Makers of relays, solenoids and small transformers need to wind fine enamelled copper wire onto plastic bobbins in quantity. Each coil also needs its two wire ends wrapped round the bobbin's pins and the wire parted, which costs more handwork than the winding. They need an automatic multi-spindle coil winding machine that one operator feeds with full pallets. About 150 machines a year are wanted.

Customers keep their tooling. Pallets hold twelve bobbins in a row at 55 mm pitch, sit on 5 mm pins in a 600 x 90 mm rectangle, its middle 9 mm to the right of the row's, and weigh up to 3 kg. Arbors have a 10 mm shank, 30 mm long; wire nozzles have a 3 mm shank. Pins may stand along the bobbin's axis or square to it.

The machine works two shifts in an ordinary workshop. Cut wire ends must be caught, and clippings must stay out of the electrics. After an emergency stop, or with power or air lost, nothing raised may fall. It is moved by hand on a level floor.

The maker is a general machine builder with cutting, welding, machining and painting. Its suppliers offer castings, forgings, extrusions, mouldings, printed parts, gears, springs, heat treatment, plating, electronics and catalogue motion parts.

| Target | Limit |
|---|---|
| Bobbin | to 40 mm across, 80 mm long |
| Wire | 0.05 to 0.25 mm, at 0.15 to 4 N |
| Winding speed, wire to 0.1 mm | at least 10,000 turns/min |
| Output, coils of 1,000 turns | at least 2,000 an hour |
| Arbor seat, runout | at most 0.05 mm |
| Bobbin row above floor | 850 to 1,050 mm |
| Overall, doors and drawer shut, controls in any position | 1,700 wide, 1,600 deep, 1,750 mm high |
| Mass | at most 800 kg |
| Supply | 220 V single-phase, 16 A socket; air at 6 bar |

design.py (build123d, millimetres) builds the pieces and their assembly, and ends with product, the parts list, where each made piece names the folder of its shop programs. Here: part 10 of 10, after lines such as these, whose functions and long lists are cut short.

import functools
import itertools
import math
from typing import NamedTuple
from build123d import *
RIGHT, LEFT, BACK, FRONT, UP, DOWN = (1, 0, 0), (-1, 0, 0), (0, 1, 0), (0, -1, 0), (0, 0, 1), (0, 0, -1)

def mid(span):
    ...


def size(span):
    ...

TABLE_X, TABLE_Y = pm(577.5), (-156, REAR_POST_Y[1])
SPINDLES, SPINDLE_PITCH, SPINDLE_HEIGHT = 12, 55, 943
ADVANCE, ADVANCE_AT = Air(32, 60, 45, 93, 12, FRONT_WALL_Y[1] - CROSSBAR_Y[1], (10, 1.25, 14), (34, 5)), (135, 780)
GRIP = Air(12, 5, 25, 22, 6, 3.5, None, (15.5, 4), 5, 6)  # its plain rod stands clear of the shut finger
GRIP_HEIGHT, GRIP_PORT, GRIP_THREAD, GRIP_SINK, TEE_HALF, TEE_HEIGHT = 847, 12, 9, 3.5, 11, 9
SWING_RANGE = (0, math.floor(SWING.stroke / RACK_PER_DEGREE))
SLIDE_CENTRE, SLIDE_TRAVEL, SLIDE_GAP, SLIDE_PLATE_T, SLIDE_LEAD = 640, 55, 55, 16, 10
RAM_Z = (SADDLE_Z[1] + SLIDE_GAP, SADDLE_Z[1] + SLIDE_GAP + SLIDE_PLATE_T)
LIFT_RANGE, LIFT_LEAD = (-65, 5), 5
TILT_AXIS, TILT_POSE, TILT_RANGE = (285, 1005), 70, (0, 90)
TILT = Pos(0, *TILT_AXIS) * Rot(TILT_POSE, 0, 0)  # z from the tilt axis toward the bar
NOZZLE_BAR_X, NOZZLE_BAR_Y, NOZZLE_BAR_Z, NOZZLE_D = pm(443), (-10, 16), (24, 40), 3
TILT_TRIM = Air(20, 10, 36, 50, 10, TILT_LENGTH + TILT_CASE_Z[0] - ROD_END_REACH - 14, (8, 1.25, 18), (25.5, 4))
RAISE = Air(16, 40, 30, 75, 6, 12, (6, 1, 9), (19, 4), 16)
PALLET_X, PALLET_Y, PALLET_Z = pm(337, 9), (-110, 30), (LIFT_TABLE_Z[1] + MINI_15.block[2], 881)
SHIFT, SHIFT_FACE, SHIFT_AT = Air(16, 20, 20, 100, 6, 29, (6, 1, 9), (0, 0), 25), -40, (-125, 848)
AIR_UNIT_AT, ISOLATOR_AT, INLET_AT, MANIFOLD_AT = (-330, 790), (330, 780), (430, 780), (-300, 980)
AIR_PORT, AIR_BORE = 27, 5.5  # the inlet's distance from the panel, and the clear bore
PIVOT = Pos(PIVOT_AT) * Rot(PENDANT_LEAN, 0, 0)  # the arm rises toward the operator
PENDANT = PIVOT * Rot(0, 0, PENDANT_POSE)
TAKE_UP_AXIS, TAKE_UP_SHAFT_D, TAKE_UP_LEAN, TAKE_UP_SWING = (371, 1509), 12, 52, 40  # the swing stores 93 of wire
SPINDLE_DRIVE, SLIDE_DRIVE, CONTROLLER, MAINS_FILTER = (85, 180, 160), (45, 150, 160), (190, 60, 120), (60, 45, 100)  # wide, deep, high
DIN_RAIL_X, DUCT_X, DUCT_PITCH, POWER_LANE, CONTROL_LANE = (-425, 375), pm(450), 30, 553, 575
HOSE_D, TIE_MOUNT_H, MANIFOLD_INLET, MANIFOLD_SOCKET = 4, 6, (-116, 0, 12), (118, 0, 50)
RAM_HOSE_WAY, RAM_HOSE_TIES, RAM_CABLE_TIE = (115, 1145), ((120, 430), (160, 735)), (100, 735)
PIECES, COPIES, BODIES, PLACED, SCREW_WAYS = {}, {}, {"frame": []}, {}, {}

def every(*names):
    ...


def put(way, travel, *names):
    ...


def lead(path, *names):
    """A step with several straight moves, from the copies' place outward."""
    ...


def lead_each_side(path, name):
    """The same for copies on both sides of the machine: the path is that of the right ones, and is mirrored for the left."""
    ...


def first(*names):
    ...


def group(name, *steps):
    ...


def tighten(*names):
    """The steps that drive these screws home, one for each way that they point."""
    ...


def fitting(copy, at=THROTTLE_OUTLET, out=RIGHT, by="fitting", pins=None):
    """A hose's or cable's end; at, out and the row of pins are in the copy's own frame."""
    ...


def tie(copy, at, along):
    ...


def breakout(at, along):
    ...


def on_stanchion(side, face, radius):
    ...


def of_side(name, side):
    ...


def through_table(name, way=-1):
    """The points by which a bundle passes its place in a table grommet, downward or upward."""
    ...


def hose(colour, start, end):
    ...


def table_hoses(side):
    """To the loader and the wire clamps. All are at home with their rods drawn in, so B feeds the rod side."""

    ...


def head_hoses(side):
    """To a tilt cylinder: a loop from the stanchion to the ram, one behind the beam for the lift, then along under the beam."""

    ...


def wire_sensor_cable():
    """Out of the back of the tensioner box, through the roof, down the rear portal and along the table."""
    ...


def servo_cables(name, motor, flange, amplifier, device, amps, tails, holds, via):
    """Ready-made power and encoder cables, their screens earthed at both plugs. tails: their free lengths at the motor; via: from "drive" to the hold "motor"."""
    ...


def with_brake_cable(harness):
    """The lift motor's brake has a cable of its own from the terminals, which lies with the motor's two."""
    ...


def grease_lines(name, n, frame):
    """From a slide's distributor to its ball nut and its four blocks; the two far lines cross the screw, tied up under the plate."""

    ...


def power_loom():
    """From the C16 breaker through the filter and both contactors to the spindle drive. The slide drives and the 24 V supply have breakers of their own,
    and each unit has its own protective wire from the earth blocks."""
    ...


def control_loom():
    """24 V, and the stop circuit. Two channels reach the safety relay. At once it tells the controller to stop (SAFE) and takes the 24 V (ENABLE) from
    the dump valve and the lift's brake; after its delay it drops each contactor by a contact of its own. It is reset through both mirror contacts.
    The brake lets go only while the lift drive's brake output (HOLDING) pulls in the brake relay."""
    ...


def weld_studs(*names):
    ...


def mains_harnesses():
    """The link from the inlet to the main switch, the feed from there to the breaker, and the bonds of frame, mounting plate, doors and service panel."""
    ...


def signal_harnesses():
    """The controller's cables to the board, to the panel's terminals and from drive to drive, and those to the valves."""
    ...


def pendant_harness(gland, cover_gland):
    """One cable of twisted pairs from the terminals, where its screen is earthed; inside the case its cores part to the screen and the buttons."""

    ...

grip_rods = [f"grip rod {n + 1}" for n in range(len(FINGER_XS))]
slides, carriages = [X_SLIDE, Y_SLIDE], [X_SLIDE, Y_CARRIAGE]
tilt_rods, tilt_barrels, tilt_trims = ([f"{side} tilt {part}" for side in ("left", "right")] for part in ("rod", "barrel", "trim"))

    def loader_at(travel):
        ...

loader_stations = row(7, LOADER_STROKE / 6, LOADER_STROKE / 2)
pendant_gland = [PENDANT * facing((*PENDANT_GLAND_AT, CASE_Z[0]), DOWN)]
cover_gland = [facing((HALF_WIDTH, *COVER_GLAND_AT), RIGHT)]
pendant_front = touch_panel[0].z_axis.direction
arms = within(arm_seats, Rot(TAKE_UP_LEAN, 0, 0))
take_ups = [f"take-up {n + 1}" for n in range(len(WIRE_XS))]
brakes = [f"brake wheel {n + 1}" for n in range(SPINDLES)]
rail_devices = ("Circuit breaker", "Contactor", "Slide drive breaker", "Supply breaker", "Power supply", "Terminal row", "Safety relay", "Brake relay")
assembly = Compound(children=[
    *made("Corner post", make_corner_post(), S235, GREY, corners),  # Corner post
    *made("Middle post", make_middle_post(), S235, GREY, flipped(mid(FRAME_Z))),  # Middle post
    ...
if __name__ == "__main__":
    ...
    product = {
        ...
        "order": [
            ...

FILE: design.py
            group(
                "shuttle",
                first("Shuttle beam"),
                put(DOWN, 10, "Stop dog"),
                put(UP, 90, "Loader ball bush"),
                *tighten("Dog screw", "Loader bush screw"),
                put(UP, 10, "Post buffer"),
                put(UP, 160, "Guide post"),
                put(DOWN, 20, "Post clamp"),
                put(UP, 20, "Lift table"),
                *tighten("Post clamp screw", "Guide post screw"),
                put(FRONT, 30, "Raise cylinder", "Raise rod"),
                put(UP, 40, "Raise joint"),
                put(UP, 20, "Raise lug"),
                *tighten("Raise cylinder screw", "Raise lug screw"),
                put(LEFT, 10, *of_side("Raise throttle", -1)),
                put(RIGHT, 10, *of_side("Raise throttle", 1)),
                put(UP, 20, "Shift rail"),
                put(FRONT, 20, "Shift bracket"),
                *tighten("Shift rail screw", "Shift bracket screw"),
                put(LEFT, 200, "Shift block-1"),
                put(RIGHT, 200, "Shift block-2"),
                put(LEFT, 50, "Shift cylinder", "Shift rod"),
                put(FRONT, 10, "Shift throttle"),
                put(RIGHT, 20, "Shift joint"),
                put(RIGHT, 20, "Shift lug"),
                put(UP, 20, "Pallet plate"),
                put(LEFT, 20, "End lug-1"),
                put(RIGHT, 20, "End lug-2"),
                *tighten("Shift block screw", "Shift lug screw", "End lug screw"),
                put(DOWN, 20, "Shift stop nut"),
                put(LEFT, 20, "Left shift stop"),
                put(RIGHT, 60, "Right shift stop"),
            ),
            put(UP, 150, "@shuttle"),
            *tighten("Loader block screw", "Chain head screw"),
            put(BACK, 30, "Push plate"),
            *tighten("Push plate screw"),
            put(BACK, 15, "Push rod nut"),
            # Upper housing and pendant
            *[
                step
                for n, pad in ((1, [put(RIGHT, 20, "Pendant pad")]), (2, []))
                for step in (
                    group(
                        f"portal {n}",
                        first(f"Portal beam-{n}"),
                        put(DOWN, 20, f"Portal post-{2 * n - 1}", f"Portal post-{2 * n}"),
                        put(DOWN, 20, f"Portal foot-{2 * n - 1}", f"Portal foot-{2 * n}"),
                        *pad,
                    ),
                    put(UP, 650, f"@portal {n}"),
                )
            ],
            put(UP, 40, "Valve manifold"),
            put(UP, 10, "Shuttle tie mount", "Table tie mount"),
            put(FRONT, 10, "Shift tie mount"),
            put(DOWN, 10, "Head tie mount"),
            put(BACK, 10, "Cheek tie mount"),
            *tighten("Portal screw", "Manifold screw"),
            put(UP, 280, "Pleated screen", "Screen end"),
            *tighten("Screen inner screw"),
            put(LEFT, 120, "Left blue cover"),
            put(RIGHT, 120, "Right blue cover"),
            group("service panel", first("Service panel"), *weld_studs("service panel"), put(BACK, 20, "Mains grommet")),
            put(BACK, 50, "@service panel"),
            *lead_each_side([(0, 0, 25), (-85, 0, 0), (0, 0, 650)], "Cover foot screw"),
            *lead_each_side([(12, 0, 0), (0, 50, 0), (-40, 0, 0), (0, 0, 280)], "Screen outer screw"),
            lead([(0, 0, 205), (0, 120, 0)], "Service panel screw"),
            put(BACK, 20, "Air unit", "Main switch", "Mains inlet"),
            put(RIGHT, 20, "Pendant gland-2"),
            lead([(-100, 0, 0), (0, 0, 230)], "Gland nut-1"),
            *tighten("Service unit screw"),
            group("roof", first("Roof"), put(DOWN, 20, "Upper screen guide"), put(UP, 20, "Roof grommet")),
            put(UP, 60, "@roof"),
            put(UP, 20, "Top rail"),
            *lead_each_side([(150, 0, 0)], "Slot nut"),
            put(RIGHT, 20, "Pendant arm"),
            *tighten("Top rail screw", "Pendant arm screw"),
            group(
                "pendant",
                first("Pendant case"),
                put(pendant_front, 45, "Start button", "Reset button", "Emergency stop"),
                put(-pendant_front, 60, "Button nut", "Emergency stop nut"),
                put(-PIVOT.z_axis.direction, 15, "Pendant gland-1"),
                put(PIVOT.z_axis.direction, 15, "Gland nut-2"),
                put(pendant_front, 45, "Touch panel", "Touch glass"),
                *[lead([side * 4 * PENDANT.x_axis.direction, -60 * pendant_front], clip) for side, clip in zip((-1, 1), COPIES["Panel clip"])],
                group("pendant back", first("Pendant clevis"), put(pendant_front, 20, "Pendant back"), *tighten("Clevis screw")),
                put(-pendant_front, 30, "@pendant back"),
                *tighten("Case screw"),
            ),
            put(-PIVOT.y_axis.direction, 30, "Friction disc", "Friction washer"),
            put(PENDANT.x_axis.direction, 60, "@pendant"),
            *tighten("Pivot screw"),
            *[put(-PIVOT.z_axis.direction, 25, name) for name in ("Pivot disc springs", "Pivot nut")],
            put(PIVOT.z_axis.direction, 40, "Pendant stop pin"),
            # Tensioner box
            put(UP, 20, "Box foot"),
            *tighten("Box foot screw"),
            put(UP, 30, "Box floor"),
            *tighten("Box floor screw"),
            put(UP, 30, "Wire brake", "Brake wheel"),
            group(
                "hood",
                first("Eyelet bar"),
                put(FRONT, 30, "Exit eyelet", "Take-up standoff"),
                put(UP, 30, "Guide bracket", "Guide pulley"),
                put(BACK, 30, "Tensioner hood"),
                *tighten("Standoff screw"),
                group(
                    "wire entry",
                    first("Entry bar"),
                    *[put(UP, 20, name) for name in ("Wire sensor", "Wiper felt-1", "Wiper felt-2", "Wiper strap")],
                    *tighten("Wiper screw", "Wire sensor screw"),
                ),
                put(DOWN, 150, "@wire entry"),
                put(DOWN, 150, "Hood brace"),
            ),
            put(UP, 200, "@hood"),
            *tighten("Tensioner hood screw"),

            group(
                "take-up arms",
                first("Take-up shaft"),
                group("sprung arms", first("Arm block"), put(RIGHT, 10, "Take-up spring")),
                put(RIGHT, 660, "@sprung arms"),  # each spring's inner leg rides on the shaft until it drops into its hole
                put(-arms[0].z_axis.direction, 15, "Arm stop screw"),
                put(arms[0].z_axis.direction, 20, "Take-up rod", "Take-up pulley"),
                put(LEFT, 20, "Left shaft end block"),
                put(RIGHT, 20, "Right shaft end block"),
                *tighten("Take-up shaft screw"),
            ),
            put(FRONT, 30, "Take-up stem"),
            *tighten("Stem clamp screw"),
            put(FRONT, 40, "@take-up arms"),
            *tighten("End block screw"),
            put(UP, 30, "Tensioner lid"),
            # Control cabinet
            group(
                "controls",
                first("Mounting plate"),
                *weld_studs("plate"),
                put(BACK, 20, "DIN rail", "Wiring duct"),
                *tighten("Rail and duct screw"),
                put(RIGHT, size(DIN_RAIL_X), *rail_devices),
                put(BACK, 20, "Spindle servo drive", "Slide servo drive", "Motion controller", "Mains filter", "Board spacer"),
                put(BACK, 20, "Interface board"),
                *tighten("Device screw", "Board screw"),
            ),
            lead([(0, 20, 0), (-1200, 0, 0)], "@controls"),
            *lead_each_side([(0, 20, 0), (100, 0, 0)], "Mounting plate screw"),
            put(BACK, 40, "Lock housing", "Lock spindle"),
            *[step for name in ("Lock nut", "Lock cam") for step in lead_each_side([(0, -100, 0), (600, 0, 0)], name)],
            # Panels and drawer
            put(FRONT, 100, "Knee panel"),
            tighten("Knee room screw")[0],
            put(DOWN, 100, "Drawer sleeve"),
            tighten("Knee room screw")[1],
            group("drawer", first("Drawer"), put(LEFT, 30, "Drawer glide-1"), put(RIGHT, 30, "Drawer glide-2"), put(FRONT, 30, "Drawer handle"), *tighten("Handle screw")),
            put(FRONT, 650, "@drawer"),
            *[
                step
                for n, panel, inward, outward in ((1, "Left side panel", RIGHT, LEFT), (2, "Right side panel", LEFT, RIGHT))
                for step in (
                    group(
                        f"side panel {n}",
                        first(panel),
                        put(inward, 100, f"Panel hanger-{n}"),
                        put(inward, 100, f"Fan-{n}"),
                        put(outward, 30, f"Fan guard-{n}"),
                        put(inward, 100, *COPIES["Fan screw"][2 * n - 2 : 2 * n]),
                    ),
                    put(outward, 120, f"@side panel {n}"),
                )
            ],
            *tighten("Side panel screw"),
            put(BACK, 20, "Rear cover"),
            *tighten("Rear cover screw"),
        ],
        "harnesses": [
            # Air, 6 bar, 60 l/min: G1/4 inlet, filter-regulator, soft-start and dump valve, manifold; each valve feeds its left and right cylinder.
            # With all coils off the machine is at home: loader out, down and left, clamps back, upright and shut, tilt rods out.
            # With the air dumped, pilot checks hold the lift table, the nozzle bar and the clamp bar, unless the valves return meanwhile; springs keep the wire clamps shut.
            # Mains, 220 V 14 A: rear inlet, main switch, C16 breaker, filter; by C4 to the 24 V supply; through two contactors to the spindle drive, and by C10 to the other three.
            # Spindle motor 7.5 A, slide and lift motors 2.8 A each: a motor cable and an encoder cable from the drive, and a brake cable to the lift.
            # 24 V 5 A: controller, touch panel and buttons (pendant cable), two fans, the interface board, and from it the valves.
            # At the terminals 0 V is bridged to earth, and each 24 V branch has its fuse: 1 A to the pendant, 2 A to the others.
            # Reed switches and the wire sensor are inputs of the interface board.
            {
                "name": "Air supply",
                "after": "Service unit screw-1",
                "ends": {"regulator": fitting("Air unit-1", (0, 0, 0), FRONT), "manifold": fitting("Valve manifold-1", MANIFOLD_INLET, LEFT)},
                "runs": [["regulator", 330, [-360, 1000, 790], [-450, 982, 765], [-472, 980, 715], "manifold"]],
                "cables": [{"kind": "blue PU hose 8x5.5", "d": 8, "from": "regulator", "to": "manifold"}],
            },
            *[hoses(side) for hoses in (table_hoses, head_hoses) for side in (-1, 1)],
            *[
                {
                    "name": f"Grip link {n}",
                    "after": "Grip tee-1",
                    "ends": {"left": fitting(left, (TEE_HALF, 0, TEE_HEIGHT)), "right": fitting(right, (-TEE_HALF, 0, TEE_HEIGHT), LEFT)},
                    "runs": [["left", SPINDLE_PITCH - 2 * TEE_HALF + 0.5, "right"]],
                    "cables": [hose("blue", "left", "right")],
                }
                for n, (left, right) in enumerate(zip(every("Grip elbow", "Grip tee"), every("Grip tee")), 1)
            ],
            servo_cables(
                "Spindle motor cables", "Spindle motor case-1", 130, "Spindle servo drive-1", SPINDLE_DRIVE, 7.5, (175, 145),
                {"motor": breakout((-160, 680, 790), (0.3, 0.95, 0))},
                [925, [200, 950, 490], [-40, 935, 570], *through_table("spindle", 1), [-90, 850, 790]],
            ),
            servo_cables(
                "Sideways motor cables", "Slide motor case-1", 60, "Slide servo drive-3", SLIDE_DRIVE, 2.8, (150, 135),
                {"stanchion": on_stanchion(1, FRONT, 6), "motor": breakout((420, 710, 1170), (0.5, 0.85, 0))},
                [580, *through_table("sideways", 1), "stanchion", 320, [440, 860, 1120]],
            ),
            servo_cables(
                "Traverse motor cables", "Slide motor case-2", 60, "Slide servo drive-2", SLIDE_DRIVE, 2.8, (490, 505),
                {"motor": on_stanchion(1, RIGHT, 6)},
                [610, *through_table("traverse", 1), [432, 905, 830]],
            ),
            with_brake_cable(servo_cables(
                "Lift motor cables", "Lift motor case-1", 60, "Slide servo drive-1", SLIDE_DRIVE, 2.8, (155, 155),
                {"stanchion": on_stanchion(1, BACK, 8), "ram": tie("Ram-1", (*RAM_CABLE_TIE, RAM_Z[1] + 6), BACK), "motor": breakout((135, 570, 1175), BACK)},
                [625, *through_table("lift", 1), "stanchion", 680, [390, 955, 1150], [250, 955, 1230], [115, 880, 1180], "ram", 185],
            )),
            *[line for n, name in enumerate(("Sideways", "Traverse")) for line in grease_lines(name, n, carriages[n])],
            *mains_harnesses(),
            power_loom(),
            control_loom(),
            *signal_harnesses(),
            wire_sensor_cable(),
            pendant_harness(pendant_gland[0], cover_gland[0]),
        ],
        "tools": [
            {"on": "Nozzle bar-1", "at": list((TILT * Pos(0, 0, NOZZLE_BAR_Z[0])).position), "payload_kg": 6},  # nozzles and the pull of twelve wires
            {"on": "Pallet plate-1", "at": [mid(PALLET_X), mid(PALLET_Y), PALLET_Z[1]], "payload_kg": 3},
        ],
        "show": [
            {"move": {"clamp swing": SWING_RANGE[1], "loader lift": RAISE.stroke}, "seconds": 0.5},
            *[loader_at(travel) for travel in loader_stations[1:] + loader_stations[-2::-1]],
            {"move": {"loader lift": 0, "loader shift": SHIFT.stroke, "clamp swing": 0, "nozzle tilt": TILT_RANGE[1], **dict.fromkeys(tilt_trims, TILT_TRIM.stroke), "head traverse": -50, "head sideways": 27.5}, "seconds": 0.7},
            {"move": {"nozzle tilt": mid((TILT_POSE, TILT_RANGE[1])), **dict.fromkeys(tilt_trims, 0.55 * TILT_TRIM.stroke)}, "seconds": 0.1},
            {"move": {"head lift": -35, "nozzle tilt": TILT_POSE, **dict.fromkeys(tilt_trims, 0), **dict.fromkeys(grip_rods, GRIP.stroke), **dict.fromkeys(take_ups, TAKE_UP_SWING)}, "seconds": 0.4},
            {"move": {"spindle 6": 1440, "head traverse": -95, **dict.fromkeys(brakes, 540)}, "seconds": 1.1, "steady": True},
            {"move": {"spindle 6": 2880, "head traverse": -50, **dict.fromkeys(brakes, 1080)}, "seconds": 1.1, "steady": True},
            {"move": {"clamp advance": ADVANCE.stroke, "head sideways": -27.5, **dict.fromkeys(grip_rods + take_ups, 0)}, "seconds": 0.6},
            {"move": dict.fromkeys(("clamp advance", "head sideways", "head traverse", "head lift", "nozzle tilt", *tilt_trims, "loader shift"), 0), "seconds": 0.8},
        ],
        "spec": {
            "size": [1450, 1440, 1580],
            "grams": 655000,
            "volts": 220,
            "watts": 3000,
            "rpm": 12000,
            "loads": [{"on": "Nozzle bar-1", "newtons": 60, "way": DOWN}, {"joint": "spindle 6", "newton_metres": 1.3}],  # twelve wires at 5 N
            "flows": [{"of": "air", "bar": 6, "in": [AIR_UNIT_AT[0] - 55, TABLE_Y[1] + AIR_PORT, AIR_UNIT_AT[1]], "out": [AIR_UNIT_AT[0], TABLE_Y[1] + 2, AIR_UNIT_AT[1]], "bore": 4}],
            "work": [
                {"drive": axis, "by": "motor", "out": axis, "travel": travel, "newtons": 60, "rated": rated}
                for axis, travel, rated in (("head sideways", 2 * SLIDE_TRAVEL, 700), ("head traverse", 2 * SLIDE_TRAVEL, 700), ("head lift", size(LIFT_RANGE), 1400))
            ],
            "mates": [["Air unit-1", "G1/4 port"], ["Pendant case-1", "22 hole"], ["Drive housing-1", "FK 12 mount"], ["Nut housing-1", "nut housing 16"], ["Top rail-1", "slot I8"]],
        },
    }
